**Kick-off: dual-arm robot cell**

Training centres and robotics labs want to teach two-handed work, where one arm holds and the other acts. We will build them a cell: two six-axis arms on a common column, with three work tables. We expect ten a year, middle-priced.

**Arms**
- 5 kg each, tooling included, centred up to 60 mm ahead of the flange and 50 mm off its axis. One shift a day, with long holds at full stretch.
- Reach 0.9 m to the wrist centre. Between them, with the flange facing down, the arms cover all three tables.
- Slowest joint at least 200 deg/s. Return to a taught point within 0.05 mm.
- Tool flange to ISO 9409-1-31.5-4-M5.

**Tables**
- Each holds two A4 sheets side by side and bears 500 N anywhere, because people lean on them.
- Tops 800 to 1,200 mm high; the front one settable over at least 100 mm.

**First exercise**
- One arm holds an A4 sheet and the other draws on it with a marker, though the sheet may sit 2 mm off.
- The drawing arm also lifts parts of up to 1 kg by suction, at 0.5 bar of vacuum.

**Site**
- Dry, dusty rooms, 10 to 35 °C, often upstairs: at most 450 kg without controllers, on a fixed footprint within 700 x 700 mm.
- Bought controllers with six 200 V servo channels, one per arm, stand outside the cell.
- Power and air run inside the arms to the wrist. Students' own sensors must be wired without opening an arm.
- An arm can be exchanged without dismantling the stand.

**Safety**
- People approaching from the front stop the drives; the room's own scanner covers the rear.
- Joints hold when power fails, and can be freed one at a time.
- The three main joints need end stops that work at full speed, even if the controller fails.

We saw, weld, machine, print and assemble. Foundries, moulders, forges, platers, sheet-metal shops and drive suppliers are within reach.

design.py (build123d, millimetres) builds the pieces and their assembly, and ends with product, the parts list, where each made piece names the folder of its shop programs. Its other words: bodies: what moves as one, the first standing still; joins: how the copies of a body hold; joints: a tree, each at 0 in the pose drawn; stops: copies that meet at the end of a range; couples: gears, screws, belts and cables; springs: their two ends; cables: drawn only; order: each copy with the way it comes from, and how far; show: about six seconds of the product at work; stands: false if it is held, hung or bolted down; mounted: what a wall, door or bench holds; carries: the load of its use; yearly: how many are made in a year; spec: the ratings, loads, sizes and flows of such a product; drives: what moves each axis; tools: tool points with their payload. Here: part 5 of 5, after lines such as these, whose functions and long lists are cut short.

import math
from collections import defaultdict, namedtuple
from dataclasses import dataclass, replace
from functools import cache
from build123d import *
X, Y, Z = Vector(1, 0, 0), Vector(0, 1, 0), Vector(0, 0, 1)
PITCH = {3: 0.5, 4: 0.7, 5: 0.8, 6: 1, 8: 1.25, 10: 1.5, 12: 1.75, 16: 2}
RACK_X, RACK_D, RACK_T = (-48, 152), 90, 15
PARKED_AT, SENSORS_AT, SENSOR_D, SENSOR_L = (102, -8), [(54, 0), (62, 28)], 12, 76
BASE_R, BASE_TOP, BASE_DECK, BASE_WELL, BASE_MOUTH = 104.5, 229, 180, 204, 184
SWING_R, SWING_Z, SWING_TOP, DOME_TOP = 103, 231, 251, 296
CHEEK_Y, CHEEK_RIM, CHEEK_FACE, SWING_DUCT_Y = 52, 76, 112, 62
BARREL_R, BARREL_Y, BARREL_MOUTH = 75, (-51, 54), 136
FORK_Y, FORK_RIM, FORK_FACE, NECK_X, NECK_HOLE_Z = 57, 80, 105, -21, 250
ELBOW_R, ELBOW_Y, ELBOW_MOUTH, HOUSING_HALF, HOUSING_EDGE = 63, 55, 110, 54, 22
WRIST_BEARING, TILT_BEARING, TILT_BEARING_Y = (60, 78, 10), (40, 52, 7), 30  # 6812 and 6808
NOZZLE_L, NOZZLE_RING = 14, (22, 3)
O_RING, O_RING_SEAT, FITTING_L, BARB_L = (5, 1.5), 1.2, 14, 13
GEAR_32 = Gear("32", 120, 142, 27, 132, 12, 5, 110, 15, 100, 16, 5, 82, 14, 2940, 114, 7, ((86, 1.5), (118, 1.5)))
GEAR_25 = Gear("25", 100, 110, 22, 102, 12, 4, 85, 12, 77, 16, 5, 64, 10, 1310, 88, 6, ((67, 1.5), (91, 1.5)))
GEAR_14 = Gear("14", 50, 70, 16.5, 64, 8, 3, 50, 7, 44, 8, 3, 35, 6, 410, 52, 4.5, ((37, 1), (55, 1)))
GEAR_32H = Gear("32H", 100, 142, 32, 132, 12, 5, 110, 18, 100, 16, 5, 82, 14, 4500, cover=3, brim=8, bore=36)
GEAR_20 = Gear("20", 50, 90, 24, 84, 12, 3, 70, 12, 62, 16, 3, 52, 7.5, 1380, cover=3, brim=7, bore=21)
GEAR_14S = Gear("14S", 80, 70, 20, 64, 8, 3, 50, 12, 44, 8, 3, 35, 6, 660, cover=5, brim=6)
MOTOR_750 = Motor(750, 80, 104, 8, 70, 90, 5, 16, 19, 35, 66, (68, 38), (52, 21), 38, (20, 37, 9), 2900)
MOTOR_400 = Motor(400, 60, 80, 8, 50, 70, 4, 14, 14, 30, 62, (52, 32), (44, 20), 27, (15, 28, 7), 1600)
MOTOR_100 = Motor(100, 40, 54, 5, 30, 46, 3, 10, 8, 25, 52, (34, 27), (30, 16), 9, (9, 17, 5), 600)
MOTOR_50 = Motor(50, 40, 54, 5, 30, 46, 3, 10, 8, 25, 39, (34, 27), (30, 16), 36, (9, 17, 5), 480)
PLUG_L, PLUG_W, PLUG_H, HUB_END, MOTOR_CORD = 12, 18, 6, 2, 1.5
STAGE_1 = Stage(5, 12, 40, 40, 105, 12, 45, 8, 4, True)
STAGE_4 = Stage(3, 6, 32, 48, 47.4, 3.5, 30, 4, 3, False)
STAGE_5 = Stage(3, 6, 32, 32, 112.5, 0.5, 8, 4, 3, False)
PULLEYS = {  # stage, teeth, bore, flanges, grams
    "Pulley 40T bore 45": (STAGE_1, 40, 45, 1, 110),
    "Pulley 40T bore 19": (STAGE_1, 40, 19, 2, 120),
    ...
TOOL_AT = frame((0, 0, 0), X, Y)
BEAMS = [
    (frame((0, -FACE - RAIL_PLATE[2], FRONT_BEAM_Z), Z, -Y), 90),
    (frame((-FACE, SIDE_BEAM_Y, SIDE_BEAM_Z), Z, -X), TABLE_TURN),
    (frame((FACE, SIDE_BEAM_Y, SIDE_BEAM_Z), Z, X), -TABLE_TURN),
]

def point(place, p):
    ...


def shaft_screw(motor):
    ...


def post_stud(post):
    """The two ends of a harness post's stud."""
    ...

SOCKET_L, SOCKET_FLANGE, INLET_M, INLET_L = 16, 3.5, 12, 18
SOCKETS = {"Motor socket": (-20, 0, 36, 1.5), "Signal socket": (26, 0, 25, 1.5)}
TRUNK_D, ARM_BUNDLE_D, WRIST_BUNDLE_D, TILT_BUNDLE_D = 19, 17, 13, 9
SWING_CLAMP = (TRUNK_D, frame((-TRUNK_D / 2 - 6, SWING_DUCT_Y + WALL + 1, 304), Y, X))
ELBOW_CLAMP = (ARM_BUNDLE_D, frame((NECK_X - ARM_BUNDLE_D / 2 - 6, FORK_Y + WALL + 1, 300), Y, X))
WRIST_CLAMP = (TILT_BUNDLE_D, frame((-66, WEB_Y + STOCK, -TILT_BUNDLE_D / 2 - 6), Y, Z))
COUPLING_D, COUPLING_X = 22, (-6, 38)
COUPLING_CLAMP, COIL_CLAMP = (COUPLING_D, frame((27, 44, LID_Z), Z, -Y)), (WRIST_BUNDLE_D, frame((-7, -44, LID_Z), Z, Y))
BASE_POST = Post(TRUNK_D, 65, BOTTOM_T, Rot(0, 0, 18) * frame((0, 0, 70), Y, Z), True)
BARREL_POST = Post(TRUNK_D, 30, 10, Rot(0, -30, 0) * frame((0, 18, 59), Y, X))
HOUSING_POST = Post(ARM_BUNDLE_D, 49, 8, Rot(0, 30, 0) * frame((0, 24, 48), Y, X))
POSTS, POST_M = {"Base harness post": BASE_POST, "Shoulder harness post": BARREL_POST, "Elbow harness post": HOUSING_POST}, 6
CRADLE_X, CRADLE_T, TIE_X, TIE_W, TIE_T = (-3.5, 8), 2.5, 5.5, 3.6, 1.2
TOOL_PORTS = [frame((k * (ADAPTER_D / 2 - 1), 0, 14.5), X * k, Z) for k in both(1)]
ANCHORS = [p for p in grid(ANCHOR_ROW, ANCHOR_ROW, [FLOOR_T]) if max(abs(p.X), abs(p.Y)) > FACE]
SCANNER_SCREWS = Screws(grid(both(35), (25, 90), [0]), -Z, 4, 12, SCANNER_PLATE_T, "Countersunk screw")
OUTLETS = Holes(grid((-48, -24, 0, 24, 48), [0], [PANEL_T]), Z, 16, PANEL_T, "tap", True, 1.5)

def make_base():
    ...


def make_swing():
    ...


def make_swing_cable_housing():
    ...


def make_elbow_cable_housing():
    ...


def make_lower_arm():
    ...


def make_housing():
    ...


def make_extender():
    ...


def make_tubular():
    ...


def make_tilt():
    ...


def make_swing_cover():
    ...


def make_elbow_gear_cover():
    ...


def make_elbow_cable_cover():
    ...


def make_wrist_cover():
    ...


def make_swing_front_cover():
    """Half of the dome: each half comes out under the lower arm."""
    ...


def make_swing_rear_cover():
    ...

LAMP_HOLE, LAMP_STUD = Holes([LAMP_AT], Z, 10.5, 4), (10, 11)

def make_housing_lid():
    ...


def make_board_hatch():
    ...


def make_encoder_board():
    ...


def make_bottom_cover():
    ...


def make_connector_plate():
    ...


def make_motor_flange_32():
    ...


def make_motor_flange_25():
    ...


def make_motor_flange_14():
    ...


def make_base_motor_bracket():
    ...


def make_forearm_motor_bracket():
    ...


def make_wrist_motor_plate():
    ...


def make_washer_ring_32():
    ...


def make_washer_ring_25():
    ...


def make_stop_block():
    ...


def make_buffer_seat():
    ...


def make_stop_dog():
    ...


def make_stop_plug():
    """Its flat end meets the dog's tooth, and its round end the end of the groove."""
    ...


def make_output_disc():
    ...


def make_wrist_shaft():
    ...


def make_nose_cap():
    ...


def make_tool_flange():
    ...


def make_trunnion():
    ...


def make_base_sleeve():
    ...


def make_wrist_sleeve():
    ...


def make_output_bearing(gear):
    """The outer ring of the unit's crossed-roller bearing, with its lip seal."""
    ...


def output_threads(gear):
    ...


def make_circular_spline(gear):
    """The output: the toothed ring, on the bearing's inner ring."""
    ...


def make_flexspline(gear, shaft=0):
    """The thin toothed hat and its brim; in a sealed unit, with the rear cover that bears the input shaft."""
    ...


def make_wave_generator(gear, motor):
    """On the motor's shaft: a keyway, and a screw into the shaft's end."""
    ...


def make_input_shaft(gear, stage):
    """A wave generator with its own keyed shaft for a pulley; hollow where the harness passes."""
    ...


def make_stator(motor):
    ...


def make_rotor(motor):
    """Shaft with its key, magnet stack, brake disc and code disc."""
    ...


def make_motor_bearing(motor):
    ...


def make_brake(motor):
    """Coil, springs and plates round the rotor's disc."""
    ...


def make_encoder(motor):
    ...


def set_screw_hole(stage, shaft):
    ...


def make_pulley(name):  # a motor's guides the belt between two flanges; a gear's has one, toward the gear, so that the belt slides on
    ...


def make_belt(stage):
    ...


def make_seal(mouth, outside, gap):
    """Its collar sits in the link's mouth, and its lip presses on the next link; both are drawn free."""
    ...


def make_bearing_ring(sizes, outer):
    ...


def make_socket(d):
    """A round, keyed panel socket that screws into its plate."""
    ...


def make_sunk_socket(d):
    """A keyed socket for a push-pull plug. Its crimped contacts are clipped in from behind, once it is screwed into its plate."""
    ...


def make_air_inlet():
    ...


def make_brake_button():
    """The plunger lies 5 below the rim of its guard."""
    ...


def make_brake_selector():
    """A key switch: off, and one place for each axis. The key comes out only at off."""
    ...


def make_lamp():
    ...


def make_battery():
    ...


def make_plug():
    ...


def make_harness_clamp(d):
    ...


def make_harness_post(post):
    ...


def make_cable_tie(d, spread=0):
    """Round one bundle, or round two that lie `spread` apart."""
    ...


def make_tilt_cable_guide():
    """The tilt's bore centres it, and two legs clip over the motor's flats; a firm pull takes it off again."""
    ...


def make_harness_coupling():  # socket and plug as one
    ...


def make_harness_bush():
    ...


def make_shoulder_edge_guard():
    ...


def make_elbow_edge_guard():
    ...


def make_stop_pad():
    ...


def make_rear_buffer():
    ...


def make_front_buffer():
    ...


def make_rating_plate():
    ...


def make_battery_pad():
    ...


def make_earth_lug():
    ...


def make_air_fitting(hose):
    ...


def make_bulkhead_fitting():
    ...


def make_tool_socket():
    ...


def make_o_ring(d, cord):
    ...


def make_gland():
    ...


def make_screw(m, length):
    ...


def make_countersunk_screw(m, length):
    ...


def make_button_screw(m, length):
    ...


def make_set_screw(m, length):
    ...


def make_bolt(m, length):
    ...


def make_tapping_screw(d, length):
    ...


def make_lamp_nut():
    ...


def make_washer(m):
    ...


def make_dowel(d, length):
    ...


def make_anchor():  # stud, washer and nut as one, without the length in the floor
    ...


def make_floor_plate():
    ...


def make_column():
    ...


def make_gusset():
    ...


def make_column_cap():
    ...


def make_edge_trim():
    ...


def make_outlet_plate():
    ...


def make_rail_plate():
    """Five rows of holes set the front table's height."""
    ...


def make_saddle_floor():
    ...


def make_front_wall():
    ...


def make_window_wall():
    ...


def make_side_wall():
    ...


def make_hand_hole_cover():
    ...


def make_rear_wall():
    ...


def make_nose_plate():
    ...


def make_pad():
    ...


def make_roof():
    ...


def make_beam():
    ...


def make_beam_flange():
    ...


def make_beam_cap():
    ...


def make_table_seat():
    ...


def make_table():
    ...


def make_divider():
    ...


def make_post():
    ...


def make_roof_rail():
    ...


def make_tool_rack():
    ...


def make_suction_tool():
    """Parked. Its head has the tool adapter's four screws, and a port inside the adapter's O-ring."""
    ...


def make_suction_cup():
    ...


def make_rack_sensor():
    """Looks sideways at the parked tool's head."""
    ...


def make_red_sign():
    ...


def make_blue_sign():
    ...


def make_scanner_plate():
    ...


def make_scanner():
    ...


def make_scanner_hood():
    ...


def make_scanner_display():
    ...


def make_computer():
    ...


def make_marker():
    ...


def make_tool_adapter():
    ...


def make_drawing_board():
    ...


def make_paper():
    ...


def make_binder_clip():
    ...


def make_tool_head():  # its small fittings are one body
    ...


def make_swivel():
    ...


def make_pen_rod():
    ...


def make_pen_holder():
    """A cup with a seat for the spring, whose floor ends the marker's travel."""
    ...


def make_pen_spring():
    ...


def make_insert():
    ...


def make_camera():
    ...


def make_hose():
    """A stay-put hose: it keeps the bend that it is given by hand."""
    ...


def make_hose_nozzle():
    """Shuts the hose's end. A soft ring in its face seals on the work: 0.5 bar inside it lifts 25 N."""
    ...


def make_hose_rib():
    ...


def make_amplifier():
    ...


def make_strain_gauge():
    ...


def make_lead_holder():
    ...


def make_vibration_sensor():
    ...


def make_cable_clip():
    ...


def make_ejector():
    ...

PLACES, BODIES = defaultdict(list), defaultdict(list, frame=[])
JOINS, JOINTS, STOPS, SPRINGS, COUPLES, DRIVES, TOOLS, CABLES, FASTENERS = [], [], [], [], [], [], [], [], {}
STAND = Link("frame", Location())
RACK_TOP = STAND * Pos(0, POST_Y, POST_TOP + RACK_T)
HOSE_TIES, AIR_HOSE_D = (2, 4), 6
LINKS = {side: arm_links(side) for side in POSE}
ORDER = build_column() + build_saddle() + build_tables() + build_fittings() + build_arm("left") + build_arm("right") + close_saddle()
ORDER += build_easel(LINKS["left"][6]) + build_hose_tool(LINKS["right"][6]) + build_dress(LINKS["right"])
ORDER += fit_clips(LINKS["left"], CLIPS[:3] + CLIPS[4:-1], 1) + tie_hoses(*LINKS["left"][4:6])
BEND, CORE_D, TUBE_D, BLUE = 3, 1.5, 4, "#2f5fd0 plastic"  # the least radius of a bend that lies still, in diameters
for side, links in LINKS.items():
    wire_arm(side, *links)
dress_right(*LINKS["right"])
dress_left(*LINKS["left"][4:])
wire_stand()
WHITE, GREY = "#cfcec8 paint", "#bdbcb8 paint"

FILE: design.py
MADE = [
    ("aluminium A356", WHITE, "Base, Swing, Swing cable housing, Lower arm, Elbow cable housing, Housing, Extender, Tubular, Tilt"),
    ("PA12", WHITE, "Swing cover, Swing front cover, Swing rear cover, Elbow gear cover, Elbow cable cover, Board hatch, Housing lid, Wrist cover"),
    ("PA12", "black paint", "Tool head, Hose nozzle"),
    ("PA12", "#16204f paint", "Suction tool"),
    ("PA12", "white plastic", "Pen holder, Shoulder edge guard, Elbow edge guard, Tilt cable guide, Stop plug"),
    ("aluminium 6061-T6", "aluminium", "Motor flange 14, Base motor bracket, Forearm motor bracket, Wrist motor plate, Buffer seat"),
    ("aluminium 6061-T6", "aluminium", "Base sleeve, Wrist sleeve, Nose cap, Table, Scanner plate, Swivel"),
    ("aluminium 6061-T6", "black paint", "Tool adapter, Tool rack, Divider"),
    ("aluminium 6063-T6", "aluminium", "Post, Roof rail"),
    ("stainless steel 303", "stainless steel", "Tool flange"),
    ("steel C45", "blackened steel", "Motor flange 32, Motor flange 25, Wrist shaft, Output disc"),
    ("structural steel S355", "blackened steel", "Stop block"),
    ("stainless steel 304", "stainless steel", "Pen spring"),
    ("alloy steel 42CrMo4", "blackened steel", "Trunnion"),
    ("hardened shaft steel", "steel", "Pen rod"),
    ("mild steel S235", "zinc steel", "Connector plate, Outlet plate"),
    ("mild steel S235", GREY, "Floor plate, Column, Gusset, Column cap, Beam, Beam flange, Beam cap, Table seat"),
    ("mild steel S235", GREY, "Saddle floor, Front wall, Window wall, Side wall, Rear wall, Nose plate, Pad, Roof, Hand hole cover"),
    ("mild steel S235", "blackened steel", "Rail plate, Bottom cover, Washer ring 32, Washer ring 25, Stop dog"),
    ("acrylic", "#c0281e plastic", "Red sign"),
    ("acrylic", "#26305a plastic", "Blue sign"),
    ("PC", "clear", "Drawing board"),
    ("FR4", "green plastic", "Encoder board"),
]
MOTORS = (MOTOR_750, MOTOR_400, MOTOR_100, MOTOR_50)


def threads(cuts):
    return [{"male": False, "d": h.d, "pitch": h.pitch, "from": Vector(p), "to": Vector(p) - h.out * h.depth} for h in cuts for p in h.spots]


def stud(d, pitch, length):
    return [{"male": True, "d": d, "pitch": pitch, "from": [0, 0, 0], "to": [0, 0, -length]}]


def post_threads(post):
    root, tip = post_stud(post)
    return [{"male": True, "d": POST_M, "pitch": PITCH[POST_M], "from": tip + (root - tip).normalized() * (post.thread + 4), "to": tip}]


def bought(name, finish, grams, **more):
    return {"bought": name, "finish": finish, "grams": round(grams, 1), **more}


def motor_parts(motor):
    w, g = motor.watts, motor.grams
    name = f"AC servo motor 200 V {w} W 3000 rpm (6000 at most), {motor.side} mm flange, with keyed shaft, shaft seal, 24 V brake and absolute encoder"
    return {
        f"Stator {w}W": bought(name, "black paint", 0.52 * g),
        f"Rotor {w}W": bought(name, "steel", 0.22 * g, threads=threads(shaft_screw(motor).tapped())),
        f"Rotor bearing {w}W": bought(name, "steel", 0.01 * g),
        f"Brake {w}W": bought(name, "zinc steel", 0.2 * g),
        f"Encoder {w}W": bought(name, "red plastic", 0.04 * g),
    }


def gear_parts(gear):
    kind = "sealed, with hollow input shaft" if gear.bore else "sealed, with input shaft" if gear.cover else "open"
    name = f"strain wave reducer, hat type, size {gear.size[:2]}, {gear.ratio}:1, with crossed-roller output bearing, {kind}"
    hat = 0.15 if gear.cover else 0.08
    parts = {
        f"Circular spline {gear.size}": bought(name, "blackened steel", 0.4 * gear.grams, threads=threads(output_threads(gear))),
        f"Output bearing {gear.size}": bought(name, "steel", (0.48 - hat) * gear.grams),
        f"Flexspline {gear.size}": bought(name, "steel", hat * gear.grams),
        f"Wave generator {gear.size}": bought(name, "steel", 0.12 * gear.grams),
        f"Input shaft {gear.size}": bought(name, "steel", 0.12 * gear.grams),
    }
    return {piece: entry for piece, entry in parts.items() if piece in PLACES}


def move(seconds, pen=0, **arms):
    """pen: how far the sheet pushes the marker back against its spring."""
    joints = {f"{side} {k}": angle for side, angles in arms.items() for k, angle in enumerate(angles, 1)}
    return {"move": {**joints, "pen": pen}, "seconds": seconds}


HOSE_TOOL, NOZZLE = PLACES["Tool head"][0], PLACES["Hose nozzle"][0]
HOSE, SCANNER = "ribbed stay-put suction hose 42 mm", "safety laser scanner 24 V 7 W"
PIECES = {
    **{name: {"folder": name.lower().replace(" ", "_"), "material": material, "finish": finish} for material, finish, names in MADE for name in names.split(", ")},
    **{piece: entry for motor in MOTORS for piece, entry in motor_parts(motor).items()},
    **{piece: entry for gear in (GEAR_32H, GEAR_32, GEAR_25, GEAR_20, GEAR_14S, GEAR_14) for piece, entry in gear_parts(gear).items()},
    **{
        name: bought(f"timing pulley {s.pitch}GT, {n} teeth, bore {d}" + ", one flange" * (flanges == 1), "aluminium", g, threads=threads([set_screw_hole(s, d)]))
        for name, (s, n, d, flanges, g) in PULLEYS.items()
    },
    **FASTENERS,
    "Belt 1": bought("timing belt 410-5GT-12", "black rubber", 20, material="rubber"),
    "Belt 4": bought("timing belt 216-3GT-6", "black rubber", 3, material="rubber"),
    "Belt 5": bought("timing belt 321-3GT-6", "black rubber", 5, material="rubber"),
    "Base seal": bought("axial lip seal 184, NBR", "grey rubber", 25, material="rubber NBR"),
    "Shoulder seal": bought("axial lip seal 136, NBR", "black rubber", 50, material="rubber NBR"),
    "Elbow seal": bought("axial lip seal 110, NBR", "black rubber", 12, material="rubber NBR"),
    "Bearing 6812 outer": bought("sealed ball bearing 6812-2RS, 60 x 78 x 10", "steel", 70),
    "Bearing 6812 inner": bought("sealed ball bearing 6812-2RS, 60 x 78 x 10", "steel", 35),
    "Bearing 6808 outer": bought("sealed ball bearing 6808-2RS, 40 x 52 x 7", "steel", 22),
    "Bearing 6808 inner": bought("sealed ball bearing 6808-2RS, 40 x 52 x 7", "steel", 11),
    **{name: {"bought": name.replace("Dowel", "ISO2338")} for name in PLACES if name.startswith("Dowel")},
    **{name: {"bought": name.replace("O ring", "ORING")} for name in PLACES if name.startswith("O ring ")},
    "Stop pad": bought("polyurethane bumper pad 14 x 14 x 2", "black rubber", 0.5, material="rubber"),
    "Rear buffer": bought("polyurethane buffer block 30 x 56 x 45, 90 Shore A", "#cfcec8 plastic", 90, material="rubber"),
    "Front buffer": bought("polyurethane buffer block 18 x 16 x 10, 90 Shore A", "#cfcec8 plastic", 3.5, material="rubber"),
    "Harness bush": bought("split cable grommet 13 mm for a 38 mm bore", "black rubber", 15, material="rubber NBR"),
    "Harness coupling": bought("keyed in-line hybrid connector, 12 poles 250 V 5 A, 10 signal poles and two 4 mm air ports", "black plastic", 35),
    **{name: bought("cable tie 3.6 mm", "black plastic", 0.3, material="PA6", flexible=True) for name in PLACES if name.startswith(("Cable tie", "Hose tie"))},
    **{name: bought(f"cable tie cradle {post.d} mm on an M6 stud, {post.length} long", "zinc steel", 3 + post.length / 4, threads=post_threads(post)) for name, post in POSTS.items()},
    "Battery pad": bought("self-adhesive foam tape 12 x 3", "black rubber", 0.3, material="foam"),
    "Rating plate": bought("self-adhesive aluminium rating plate 44 x 60", "black paint", 3.5),
    "Washer M5": bought("thick washer DIN 7349, 5.3 x 15 x 2", "zinc steel", 2.4),
    "Washer M12": {"bought": "ISO7089 M12"},
    "Washer M4": bought("thick washer DIN 7349, 4.3 x 12 x 1.6", "zinc steel", 1.2),
    "Edge trim": bought("clip-on cable grommet strip for a 10 mm wall", "black plastic", 5),
    **{f"Harness clamp {d}": bought(f"lined cable clamp {d} mm", "zinc steel", d / 3) for d, _ in (SWING_CLAMP, ELBOW_CLAMP, COUPLING_CLAMP, COIL_CLAMP, WRIST_CLAMP)},
    "O ring": {"bought": "ORING 5x1.5"},
    "Gland": {"bought": "GLAND M16"},
    "Earth lug": bought("toothed earth ring terminal M4", "zinc steel", 1.5),
    "Air fitting": bought("push-in fitting M5 for 6 mm tube", "zinc steel", 4, threads=stud(5, 0.8, 5)),
    "Vacuum fitting": bought("push-in fitting M5 for 4 mm tube", "zinc steel", 4, threads=stud(5, 0.8, 5)),
    "Bulkhead fitting": bought("push-in fitting M6, with a barb behind the wall", "zinc steel", 6, threads=stud(6, 1, 7)),
    "Tool socket": bought("round panel socket M8 x 1, 3 poles, 60 V 3 A, with leads", "zinc steel", 6, threads=stud(8, 1, 7)),
    "Outlet socket": bought("round panel socket M16, 8 poles, 60 V 3 A", "zinc steel", 25, threads=stud(16, 1.5, 8)),
    "Anchor": bought("floor anchor M16 with nut and washer", "zinc steel", 90),
    "Plug": bought("blanking cap 10 mm", "grey rubber", 1, material="rubber NBR"),
    "Motor socket": bought("sunk push-pull panel socket M36, 40 poles, 250 V 15 A", "zinc steel", 110, threads=stud(36, 1.5, SOCKET_L)),
    "Signal socket": bought("sunk push-pull panel socket M25, 17 poles, 60 V 3 A", "zinc steel", 60, threads=stud(25, 1.5, SOCKET_L)),
    "Air inlet": bought("sunk push-in fitting M12 x 1 for 6 mm tube, with a barb behind the wall", "zinc steel", 10, threads=stud(INLET_M, 1, 12)),
    "Brake button": bought("guarded push button M12, 24 V 3 A", "black plastic", 10, threads=stud(12, 1, 10)),
    "Brake selector": bought("key switch M16, 1 pole, 7 places, 24 V 2 A", "zinc steel", 35, threads=stud(16, 1, 10)),
    "Lamp": bought("amber LED signal lamp 24 V 0.5 W, M10", "#f0b020 plastic", 15, threads=stud(LAMP_STUD[0], 1.5, LAMP_STUD[1])),
    "Lamp nut": {"bought": "ISO4035 M10"},
    "Battery": bought("encoder backup battery 3.6 V, size A, primary, with lead and 3-pole JST PH plug", "#5a3c8c plastic", 24),
    "Scanner": bought(SCANNER, "black plastic", 1000, threads=threads(SCANNER_SCREWS.tapped())),
    "Scanner hood": bought(SCANNER, "#d9a916 paint", 150),
    "Scanner display": bought(SCANNER, "#35e0a0 plastic", 5),
    "Computer": bought("mini computer 19 V 40 W", "dark grey paint", 550, prop=True),
    "Marker": bought("marker pen", "white plastic", 16),
    "Insert M3": {"bought": "INSERT M3x4", "finish": "brass"},
    "Paper": bought("A4 sheet", "white paint", 5, material="card", prop=True),
    "Binder clip": bought("binder clip 25 mm", "black paint", 4),
    "Rack sensor": bought("photoelectric sensor M12, side-looking, 24 V 20 mA", "dark grey plastic", 30, threads=stud(SENSOR_D, 1, RACK_T)),
    "Suction cup": bought("bellows suction cup 32 mm, 6 mm stem", "black rubber", 10),
    "Camera": bought("cube camera 5 V 1 W on an adhesive pad", "black plastic", 25),
    "Strain gauge": bought("strain gauge bridge under its cover patch", "#c08a5a plastic", 1),
    "Lead holder": bought("self-adhesive lead holder 2 mm", "#c0a070 plastic", 1),
    "Vibration sensor": bought("acceleration sensor 5 V on an adhesive pad", "aluminium", 18),
    "Hose": bought(HOSE, "#0c0f1e plastic", 170),
    "Hose rib": bought(HOSE, "#2440a8 plastic", 4),
    "Amplifier": bought("sensor amplifier 24 V 3 W on an adhesive pad", "black plastic", 180),
    "Ejector": bought("vacuum ejector with push-in fittings, on an adhesive pad", "black plastic", 30),
    "Cable clip": bought("self-adhesive cable holder", "black plastic", 5),
}


def copies(piece, shape):
    return [place * shape for place in PLACES[piece]]


if __name__ == "__main__":
    assembly = Compound(children=[
        *copies("Floor plate", make_floor_plate()),  # Floor plate
        *copies("Column", make_column()),  # Column
        *copies("Gusset", make_gusset()),  # Gusset
        *copies("Column cap", make_column_cap()),  # Column cap
        *copies("Anchor", make_anchor()),  # Anchor
        *copies("Saddle floor", make_saddle_floor()),  # Saddle floor
        *copies("Rear wall", make_rear_wall()),  # Rear wall
        *copies("Front wall", make_front_wall()),  # Front wall
        *copies("Side wall", make_side_wall()),  # Side wall
        *copies("Hand hole cover", make_hand_hole_cover()),  # Hand hole cover
        *copies("Nose plate", make_nose_plate()),  # Nose plate
        *copies("Pad", make_pad()),  # Pad
        *copies("Window wall", make_window_wall()),  # Window wall
        *copies("Roof", make_roof()),  # Roof
        *copies("Gland", make_gland()),  # Gland
        *copies("Dowel 6x20", make_dowel(6, 20)),  # Dowel 6x20
        *copies("Rail plate", make_rail_plate()),  # Rail plate
        *copies("Beam", make_beam()),  # Beam
        *copies("Beam flange", make_beam_flange()),  # Beam flange
        *copies("Beam cap", make_beam_cap()),  # Beam cap
        *copies("Table seat", make_table_seat()),  # Table seat
        *copies("Table", make_table()),  # Table
        *copies("Divider", make_divider()),  # Divider
        *copies("Paper", make_paper()),  # Paper
        *copies("Marker", make_marker()),  # Marker
        *copies("Computer", make_computer()),  # Computer
        *copies("Roof rail", make_roof_rail()),  # Roof rail
        *copies("Post", make_post()),  # Post
        *copies("Tool rack", make_tool_rack()),  # Tool rack
        *copies("Suction tool", make_suction_tool()),  # Suction tool
        *copies("Suction cup", make_suction_cup()),  # Suction cup
        *copies("Rack sensor", make_rack_sensor()),  # Rack sensor
        *copies("Red sign", make_red_sign()),  # Red sign
        *copies("Blue sign", make_blue_sign()),  # Blue sign
        *copies("Edge trim", make_edge_trim()),  # Edge trim
        *copies("Outlet plate", make_outlet_plate()),  # Outlet plate
        *copies("Earth lug", make_earth_lug()),  # Earth lug
        *copies("Outlet socket", make_socket(OUTLETS.d)),  # Outlet socket
        *copies("Scanner plate", make_scanner_plate()),  # Scanner plate
        *copies("Scanner", make_scanner()),  # Scanner
        *copies("Scanner hood", make_scanner_hood()),  # Scanner hood
        *copies("Scanner display", make_scanner_display()),  # Scanner display
        *copies("Base", make_base()),  # Base
        *copies("Rating plate", make_rating_plate()),  # Rating plate
        *copies("Input shaft 32H", make_input_shaft(GEAR_32H, STAGE_1)),  # Input shaft 32H
        *copies("Flexspline 32H", make_flexspline(GEAR_32H, STAGE_1.shaft)),  # Flexspline 32H
        *copies("Circular spline 32H", make_circular_spline(GEAR_32H)),  # Circular spline 32H
        *copies("Output bearing 32H", make_output_bearing(GEAR_32H)),  # Output bearing 32H
        *copies("Pulley 40T bore 45", make_pulley("Pulley 40T bore 45")),  # Pulley 40T bore 45
        *copies("Base motor bracket", make_base_motor_bracket()),  # Base motor bracket
        *copies("Stator 750W", make_stator(MOTOR_750)),  # Stator 750W
        *copies("Rotor 750W", make_rotor(MOTOR_750)),  # Rotor 750W
        *copies("Brake 750W", make_brake(MOTOR_750)),  # Brake 750W
        *copies("Encoder 750W", make_encoder(MOTOR_750)),  # Encoder 750W
        *copies("Rotor bearing 750W", make_motor_bearing(MOTOR_750)),  # Rotor bearing 750W
        *copies("Pulley 40T bore 19", make_pulley("Pulley 40T bore 19")),  # Pulley 40T bore 19
        *copies("Belt 1", make_belt(STAGE_1)),  # Belt 1
        *copies("Bottom cover", make_bottom_cover()),  # Bottom cover
        *copies("Connector plate", make_connector_plate()),  # Connector plate
        *copies("Motor socket", make_sunk_socket(SOCKETS["Motor socket"][2])),  # Motor socket
        *copies("Signal socket", make_sunk_socket(SOCKETS["Signal socket"][2])),  # Signal socket
        *copies("Air inlet", make_air_inlet()),  # Air inlet
        *copies("Brake button", make_brake_button()),  # Brake button
        *copies("Brake selector", make_brake_selector()),  # Brake selector
        *copies("Stop block", make_stop_block()),  # Stop block
        *copies("Stop pad", make_stop_pad()),  # Stop pad
        *copies("Washer M5", make_washer(5)),  # Washer M5
        *copies("Base harness post", make_harness_post(BASE_POST)),  # Base harness post
        *copies("Bulkhead fitting", make_bulkhead_fitting()),  # Bulkhead fitting
        *copies("Tool socket", make_tool_socket()),  # Tool socket
        *copies("Base seal", make_seal(BASE_MOUTH, 197, SWING_Z - BASE_TOP)),  # Base seal
        *copies("Swing", make_swing()),  # Swing
        *copies("Base sleeve", make_base_sleeve()),  # Base sleeve
        *copies("Lower arm", make_lower_arm()),  # Lower arm
        *copies("Motor flange 32", make_motor_flange_32()),  # Motor flange 32
        *copies("Wave generator 32", make_wave_generator(GEAR_32, MOTOR_750)),  # Wave generator 32
        *copies("Flexspline 32", make_flexspline(GEAR_32)),  # Flexspline 32
        *copies("Circular spline 32", make_circular_spline(GEAR_32)),  # Circular spline 32
        *copies("Output bearing 32", make_output_bearing(GEAR_32)),  # Output bearing 32
        *copies("Shoulder seal", make_seal(BARREL_MOUTH, 142, SWING_DUCT_Y - BARREL_Y[1])),  # Shoulder seal
        *copies("Plug", make_plug()),  # Plug
        *copies("Dowel 5x10", make_dowel(5, 10)),  # Dowel 5x10
        *copies("Dowel 3x8", make_dowel(3, 8)),  # Dowel 3x8
        *copies("Dowel 10x24", make_dowel(10, 24)),  # Dowel 10x24
        *copies("Buffer seat", make_buffer_seat()),  # Buffer seat
        *copies("Rear buffer", make_rear_buffer()),  # Rear buffer
        *copies("Front buffer", make_front_buffer()),  # Front buffer
        *copies("Washer ring 32", make_washer_ring_32()),  # Washer ring 32
        *copies("Shoulder harness post", make_harness_post(BARREL_POST)),  # Shoulder harness post
        *copies("Shoulder edge guard", make_shoulder_edge_guard()),  # Shoulder edge guard
        *copies("Swing cable housing", make_swing_cable_housing()),  # Swing cable housing
        *copies("Housing", make_housing()),  # Housing
        *copies("Motor flange 25", make_motor_flange_25()),  # Motor flange 25
        *copies("Stator 400W", make_stator(MOTOR_400)),  # Stator 400W
        *copies("Rotor 400W", make_rotor(MOTOR_400)),  # Rotor 400W
        *copies("Brake 400W", make_brake(MOTOR_400)),  # Brake 400W
        *copies("Encoder 400W", make_encoder(MOTOR_400)),  # Encoder 400W
        *copies("Rotor bearing 400W", make_motor_bearing(MOTOR_400)),  # Rotor bearing 400W
        *copies("Wave generator 25", make_wave_generator(GEAR_25, MOTOR_400)),  # Wave generator 25
        *copies("Flexspline 25", make_flexspline(GEAR_25)),  # Flexspline 25
        *copies("Circular spline 25", make_circular_spline(GEAR_25)),  # Circular spline 25
        *copies("Output bearing 25", make_output_bearing(GEAR_25)),  # Output bearing 25
        *copies("Elbow seal", make_seal(ELBOW_MOUTH, 120, FORK_Y - ELBOW_Y)),  # Elbow seal
        *copies("Elbow cable housing", make_elbow_cable_housing()),  # Elbow cable housing
        *copies("Washer ring 25", make_washer_ring_25()),  # Washer ring 25
        *copies("Stop dog", make_stop_dog()),  # Stop dog
        *copies("Stop plug", make_stop_plug()),  # Stop plug
        *copies("Elbow harness post", make_harness_post(HOUSING_POST)),  # Elbow harness post
        *copies("Elbow edge guard", make_elbow_edge_guard()),  # Elbow edge guard
        *copies("Extender", make_extender()),  # Extender
        *copies("Input shaft 20", make_input_shaft(GEAR_20, STAGE_4)),  # Input shaft 20
        *copies("Flexspline 20", make_flexspline(GEAR_20, STAGE_4.shaft)),  # Flexspline 20
        *copies("Circular spline 20", make_circular_spline(GEAR_20)),  # Circular spline 20
        *copies("Output bearing 20", make_output_bearing(GEAR_20)),  # Output bearing 20
        *copies("Pulley 48T bore 30", make_pulley("Pulley 48T bore 30")),  # Pulley 48T bore 30
        *copies("Output disc", make_output_disc()),  # Output disc
        *copies("Forearm motor bracket", make_forearm_motor_bracket()),  # Forearm motor bracket
        *copies("Stator 100W", make_stator(MOTOR_100)),  # Stator 100W
        *copies("Rotor 100W", make_rotor(MOTOR_100)),  # Rotor 100W
        *copies("Brake 100W", make_brake(MOTOR_100)),  # Brake 100W
        *copies("Encoder 100W", make_encoder(MOTOR_100)),  # Encoder 100W
        *copies("Rotor bearing 100W", make_motor_bearing(MOTOR_100)),  # Rotor bearing 100W
        *copies("Pulley 32T bore 8", make_pulley("Pulley 32T bore 8")),  # Pulley 32T bore 8
        *copies("Washer M4", make_washer(4)),  # Washer M4
        *copies("Belt 4", make_belt(STAGE_4)),  # Belt 4
        *copies("Wrist shaft", make_wrist_shaft()),  # Wrist shaft
        *copies("Wrist sleeve", make_wrist_sleeve()),  # Wrist sleeve
        *copies("Harness bush", make_harness_bush()),  # Harness bush
        *copies("Bearing 6812 outer", make_bearing_ring(WRIST_BEARING, outer=True)),  # Bearing 6812 outer
        *copies("Bearing 6812 inner", make_bearing_ring(WRIST_BEARING, outer=False)),  # Bearing 6812 inner
        *copies("Tubular", make_tubular()),  # Tubular
        *copies("Tilt", make_tilt()),  # Tilt
        *copies("Input shaft 14S", make_input_shaft(GEAR_14S, STAGE_5)),  # Input shaft 14S
        *copies("Flexspline 14S", make_flexspline(GEAR_14S, STAGE_5.shaft)),  # Flexspline 14S
        *copies("Circular spline 14S", make_circular_spline(GEAR_14S)),  # Circular spline 14S
        *copies("Output bearing 14S", make_output_bearing(GEAR_14S)),  # Output bearing 14S
        *copies("Bearing 6808 outer", make_bearing_ring(TILT_BEARING, outer=True)),  # Bearing 6808 outer
        *copies("Bearing 6808 inner", make_bearing_ring(TILT_BEARING, outer=False)),  # Bearing 6808 inner
        *copies("Trunnion", make_trunnion()),  # Trunnion
        *copies("Wrist motor plate", make_wrist_motor_plate()),  # Wrist motor plate
        *copies("Pulley 32T bore 8 one flange", make_pulley("Pulley 32T bore 8 one flange")),  # Pulley 32T bore 8 one flange
        *copies("Belt 5", make_belt(STAGE_5)),  # Belt 5
        *copies("Motor flange 14", make_motor_flange_14()),  # Motor flange 14
        *copies("Stator 50W", make_stator(MOTOR_50)),  # Stator 50W
        *copies("Rotor 50W", make_rotor(MOTOR_50)),  # Rotor 50W
        *copies("Brake 50W", make_brake(MOTOR_50)),  # Brake 50W
        *copies("Encoder 50W", make_encoder(MOTOR_50)),  # Encoder 50W
        *copies("Rotor bearing 50W", make_motor_bearing(MOTOR_50)),  # Rotor bearing 50W
        *copies("Wave generator 14", make_wave_generator(GEAR_14, MOTOR_50)),  # Wave generator 14
        *copies("Flexspline 14", make_flexspline(GEAR_14)),  # Flexspline 14
        *copies("Circular spline 14", make_circular_spline(GEAR_14)),  # Circular spline 14
        *copies("Output bearing 14", make_output_bearing(GEAR_14)),  # Output bearing 14
        *copies("Nose cap", make_nose_cap()),  # Nose cap
        *copies("Tool flange", make_tool_flange()),  # Tool flange
        *copies("Tool adapter", make_tool_adapter()),  # Tool adapter
        *copies("Air fitting", make_air_fitting(6)),  # Air fitting
        *copies("Vacuum fitting", make_air_fitting(TUBE_D)),  # Vacuum fitting
        *copies("O ring", make_o_ring(*O_RING)),  # O ring
        *copies("O ring 22x3", make_o_ring(*NOZZLE_RING)),  # O ring 22x3
        *copies("O ring 30x1.5", make_o_ring(MOTOR_50.pilot, MOTOR_CORD)),  # O ring 30x1.5
        *copies("O ring 37x1", make_o_ring(*GEAR_14.seals[0])),  # O ring 37x1
        *copies("O ring 50x1.5", make_o_ring(MOTOR_400.pilot, MOTOR_CORD)),  # O ring 50x1.5
        *copies("O ring 55x1", make_o_ring(*GEAR_14.seals[1])),  # O ring 55x1
        *copies("O ring 67x1.5", make_o_ring(*GEAR_25.seals[0])),  # O ring 67x1.5
        *copies("O ring 70x1.5", make_o_ring(MOTOR_750.pilot, MOTOR_CORD)),  # O ring 70x1.5
        *copies("O ring 86x1.5", make_o_ring(*GEAR_32.seals[0])),  # O ring 86x1.5
        *copies("O ring 91x1.5", make_o_ring(*GEAR_25.seals[1])),  # O ring 91x1.5
        *copies("O ring 118x1.5", make_o_ring(*GEAR_32.seals[1])),  # O ring 118x1.5
        *copies("Harness clamp 19", make_harness_clamp(TRUNK_D)),  # Harness clamp 19
        *copies("Harness clamp 17", make_harness_clamp(ARM_BUNDLE_D)),  # Harness clamp 17
        *copies("Harness clamp 9", make_harness_clamp(TILT_BUNDLE_D)),  # Harness clamp 9
        *copies("Harness clamp 22", make_harness_clamp(COUPLING_D)),  # Harness clamp 22
        *copies("Harness clamp 13", make_harness_clamp(WRIST_BUNDLE_D)),  # Harness clamp 13
        *copies("Harness coupling", make_harness_coupling()),  # Harness coupling
        *copies("Tilt cable guide", make_tilt_cable_guide()),  # Tilt cable guide
        *copies("Cable tie 19", make_cable_tie(TRUNK_D + CRADLE_T)),  # Cable tie 19
        *copies("Cable tie 17", make_cable_tie(ARM_BUNDLE_D + CRADLE_T)),  # Cable tie 17
        *copies("Cable tie 9", make_cable_tie(TILT_BUNDLE_D + CRADLE_T)),  # Cable tie 9
        *copies("Hose tie", make_cable_tie(AIR_HOSE_D - 0.4, AIR_HOSE_D)),  # Hose tie
        *copies("Board hatch", make_board_hatch()),  # Board hatch
        *copies("Battery", make_battery()),  # Battery
        *copies("Battery pad", make_battery_pad()),  # Battery pad
        *copies("Encoder board", make_encoder_board()),  # Encoder board
        *copies("Swing front cover", make_swing_front_cover()),  # Swing front cover
        *copies("Swing rear cover", make_swing_rear_cover()),  # Swing rear cover
        *copies("Swing cover", make_swing_cover()),  # Swing cover
        *copies("Elbow gear cover", make_elbow_gear_cover()),  # Elbow gear cover
        *copies("Elbow cable cover", make_elbow_cable_cover()),  # Elbow cable cover
        *copies("Wrist cover", make_wrist_cover()),  # Wrist cover
        *copies("Housing lid", make_housing_lid()),  # Housing lid
        *copies("Lamp", make_lamp()),  # Lamp
        *copies("Lamp nut", make_lamp_nut()),  # Lamp nut
        *copies("Washer M12", make_washer(12)),  # Washer M12
        *copies("Drawing board", make_drawing_board()),  # Drawing board
        *copies("Binder clip", make_binder_clip()),  # Binder clip
        *copies("Tool head", make_tool_head()),  # Tool head
        *copies("Swivel", make_swivel()),  # Swivel
        *copies("Pen rod", make_pen_rod()),  # Pen rod

        *copies("Pen holder", make_pen_holder()),  # Pen holder
        *copies("Pen spring", make_pen_spring()),  # Pen spring
        *copies("Insert M3", make_insert()),  # Insert M3
        *copies("Camera", make_camera()),  # Camera
        *copies("Hose", make_hose()),  # Hose
        *copies("Hose rib", make_hose_rib()),  # Hose rib
        *copies("Hose nozzle", make_hose_nozzle()),  # Hose nozzle
        *copies("Amplifier", make_amplifier()),  # Amplifier
        *copies("Ejector", make_ejector()),  # Ejector
        *copies("Cable clip", make_cable_clip()),  # Cable clip
        *copies("Strain gauge", make_strain_gauge()),  # Strain gauge
        *copies("Lead holder", make_lead_holder()),  # Lead holder
        *copies("Vibration sensor", make_vibration_sensor()),  # Vibration sensor
        *copies("Bolt M12x35", make_bolt(12, 35)),  # Bolt M12x35
        *copies("Button screw M4x10", make_button_screw(4, 10)),  # Button screw M4x10
        *copies("Countersunk screw M4x12", make_countersunk_screw(4, 12)),  # Countersunk screw M4x12
        *copies("Screw M3x6", make_screw(3, 6)),  # Screw M3x6
        *copies("Screw M3x8", make_screw(3, 8)),  # Screw M3x8
        *copies("Screw M3x10", make_screw(3, 10)),  # Screw M3x10
        *copies("Screw M3x25", make_screw(3, 25)),  # Screw M3x25
        *copies("Screw M3x30", make_screw(3, 30)),  # Screw M3x30
        *copies("Screw M4x8", make_screw(4, 8)),  # Screw M4x8
        *copies("Screw M4x10", make_screw(4, 10)),  # Screw M4x10
        *copies("Screw M4x12", make_screw(4, 12)),  # Screw M4x12
        *copies("Screw M4x14", make_screw(4, 14)),  # Screw M4x14
        *copies("Screw M4x16", make_screw(4, 16)),  # Screw M4x16
        *copies("Screw M4x35", make_screw(4, 35)),  # Screw M4x35
        *copies("Screw M4x40", make_screw(4, 40)),  # Screw M4x40
        *copies("Screw M4x60", make_screw(4, 60)),  # Screw M4x60
        *copies("Screw M5x12", make_screw(5, 12)),  # Screw M5x12
        *copies("Screw M5x16", make_screw(5, 16)),  # Screw M5x16
        *copies("Screw M5x20", make_screw(5, 20)),  # Screw M5x20
        *copies("Screw M5x35", make_screw(5, 35)),  # Screw M5x35
        *copies("Screw M5x40", make_screw(5, 40)),  # Screw M5x40
        *copies("Screw M5x45", make_screw(5, 45)),  # Screw M5x45
        *copies("Screw M5x100", make_screw(5, 100)),  # Screw M5x100
        *copies("Screw M6x20", make_screw(6, 20)),  # Screw M6x20
        *copies("Screw M6x30", make_screw(6, 30)),  # Screw M6x30
        *copies("Screw M8x30", make_screw(8, 30)),  # Screw M8x30
        *copies("Screw M8x50", make_screw(8, 50)),  # Screw M8x50
        *copies("Screw M10x25", make_screw(10, 25)),  # Screw M10x25
        *copies("Screw M10x30", make_screw(10, 30)),  # Screw M10x30
        *copies("Screw M12x35", make_screw(12, 35)),  # Screw M12x35
        *copies("Set screw M3x6", make_set_screw(3, 6)),  # Set screw M3x6
        *copies("Set screw M4x6", make_set_screw(4, 6)),  # Set screw M4x6
        *copies("Set screw M5x6", make_set_screw(5, 6)),  # Set screw M5x6
        *copies("Tapping screw 2.9x9.5", make_tapping_screw(2.9, 9.5)),  # Tapping screw 2.9x9.5
    ])

product = {
    "name": "Dual-arm industrial robot",
    "yearly": 10,
    "pieces": PIECES,
    "bodies": BODIES,
    "joins": JOINS,
    "joints": JOINTS,
    "stops": STOPS,
    "springs": SPRINGS,
    "couples": COUPLES,
    "drives": DRIVES,
    "tools": TOOLS,
    # Rails of each arm, from its controller cabinet, which is left out. Its cables and hoses come in at the column's rear window,
    # and up through column, saddle and pad to the sockets in the base's bottom cover. The leads of axes 5 and 6 and the air pass the coupling under the lid:
    #   200 V three-phase from six drive channels, through the motor socket. Peak 13 A on axes 1 and 2 (0.75 mm2), 8 A on axis 3 (0.5 mm2),
    #     3 A on axes 4 to 6 (0.25 mm2). Each motor lead holds U, V, W, earth and the brake's pair (0.25 mm2).
    #   24 V, 0.5 A from each of six brake outputs, through a diode in the cabinet and the motor socket, to its brake.
    #   24 V, 1 A that stands after a stop too, and in a power cut from a battery in the cabinet, through the motor socket and the guarded button
    #     to the key switch, which passes it to one brake.
    #     The dropped contactors short the windings, so the one freed axis sinks slowly, and only while the button is held.
    #   24 V, 1 A, the lamp's signal and an RS-485 pair of its own from each drive to its encoder, through the signal socket and J1 of the encoder board.
    #   24 V, 0.5 A of that, fused on the board, through J6 and encoder 5's lead to the tool socket at the wrist; board, encoders and lamp take 0.24 A.
    #     At the coupling encoders 5 and 6 share their 5 V and 0 V poles, which leaves two poles for it.
    #   5 V, 2 A from the board's converter to the six encoders (J2 to J7, 0.15 A each); the 3.6 V battery (J8, the only PH socket) keeps their turns at 3.3 V; Q1 switches the lamp (J9).
    #   Earth from the motor socket to a lug in the base, and in each lead to its motor. The column has its own lug.
    #   Two air lines from valves in the cabinet to the wrist: on the right 5 bar for the ejector and its blow-off, on the left vacuum and its sensing.
    # Through the outlet plate:
    #   19 V, 2.1 A and the network to the computer.
    #   24 V, 0.3 A to the scanner. Its two safety outputs and the pendant's stop button drop the cabinets' contactors: drives off, brakes on.
    #     So do those of the room's own scanner, which watches the rear from its post in the corner and is wired straight to the cabinets.
    #   24 V, 0.2 A along the outside of the right arm to the amplifier, which feeds and reads camera, strain gauges and vibration sensor.
    #   24 V, 40 mA to the two sensors on the tool rack, and their signals to the right cabinet's inputs.
    "cables": CABLES,
    "order": ORDER,
    "show": [
        move(1.2, left=(20, 16, 43, -27, -53, 0), right=(61, 10, 18, -56, -5, 30)),
        move(0.3, right=(58, 15.9, 17.9, -58.4, -10.9, 30)),
        move(0.1, right=(58, 16.1, 18.1, -58.4, -11.1, 30), pen=3),
        move(0.2, right=(60.9, 16.1, 20.3, -61.9, -10.9, 30), pen=3),
        move(0.2, right=(64, 16.5, 22, -65, -10.5, 30), pen=3),
        move(0.3, right=(61.5, 12.3, 29.2, -67.3, -14.1, 30), pen=3),
        move(0.1, right=(61.3, 11.8, 29.4, -67.1, -14.2, 30)),
        move(0.2, right=(59, 7, 29, -62, -12, 45)),
        move(0.2, right=(53.8, 9.7, 28.6, -60.1, -16.6, 60)),
        move(0.1, right=(53.9, 10, 28.7, -60.1, -16.6, 60), pen=3),
        move(0.2, right=(57.2, 10, 31, -64.7, -16.5, 60), pen=3),
        move(0.2, right=(60.4, 10.1, 33.3, -69.2, -16.2, 60), pen=3),
        move(0.1, right=(60.8, 9.8, 33.5, -69.2, -16.2, 60)),
        move(0.3, right=(66, 0, 33, -62, -5, 60)),
        move(1.3, left=(-69, -3, 14, -30, -74, 44), right=(214, 15, 20, 74, -83, 0)),
        move(0.6, right=(214, 47, 30, 74, -83, 0)),
        move(0.5, right=(214, 15, 20, 74, -83, 0)),
        move(1.5, left=[0] * 6, right=[0] * 6),
    ],
    "stands": False,
    "mounted": ["Floor plate-1", *[f"Anchor-{k + 1}" for k in range(len(ANCHORS))]],
    "carries": [{"on": [f"Table-{k + 1}"], "newtons": 500} for k in range(len(BEAMS))],  # someone leans on them
    "spec": {
        "grams": 400000,
        "flows": [{"of": "air", "bar": 0.5, "in": point(NOZZLE, Z * (NOZZLE_L - 2)), "out": point(HOSE_TOOL * TOOL_AT * TOOL_PORTS[1], Z * 8), "bore": 2}],  # 0.5 bar under the room's
    },
}
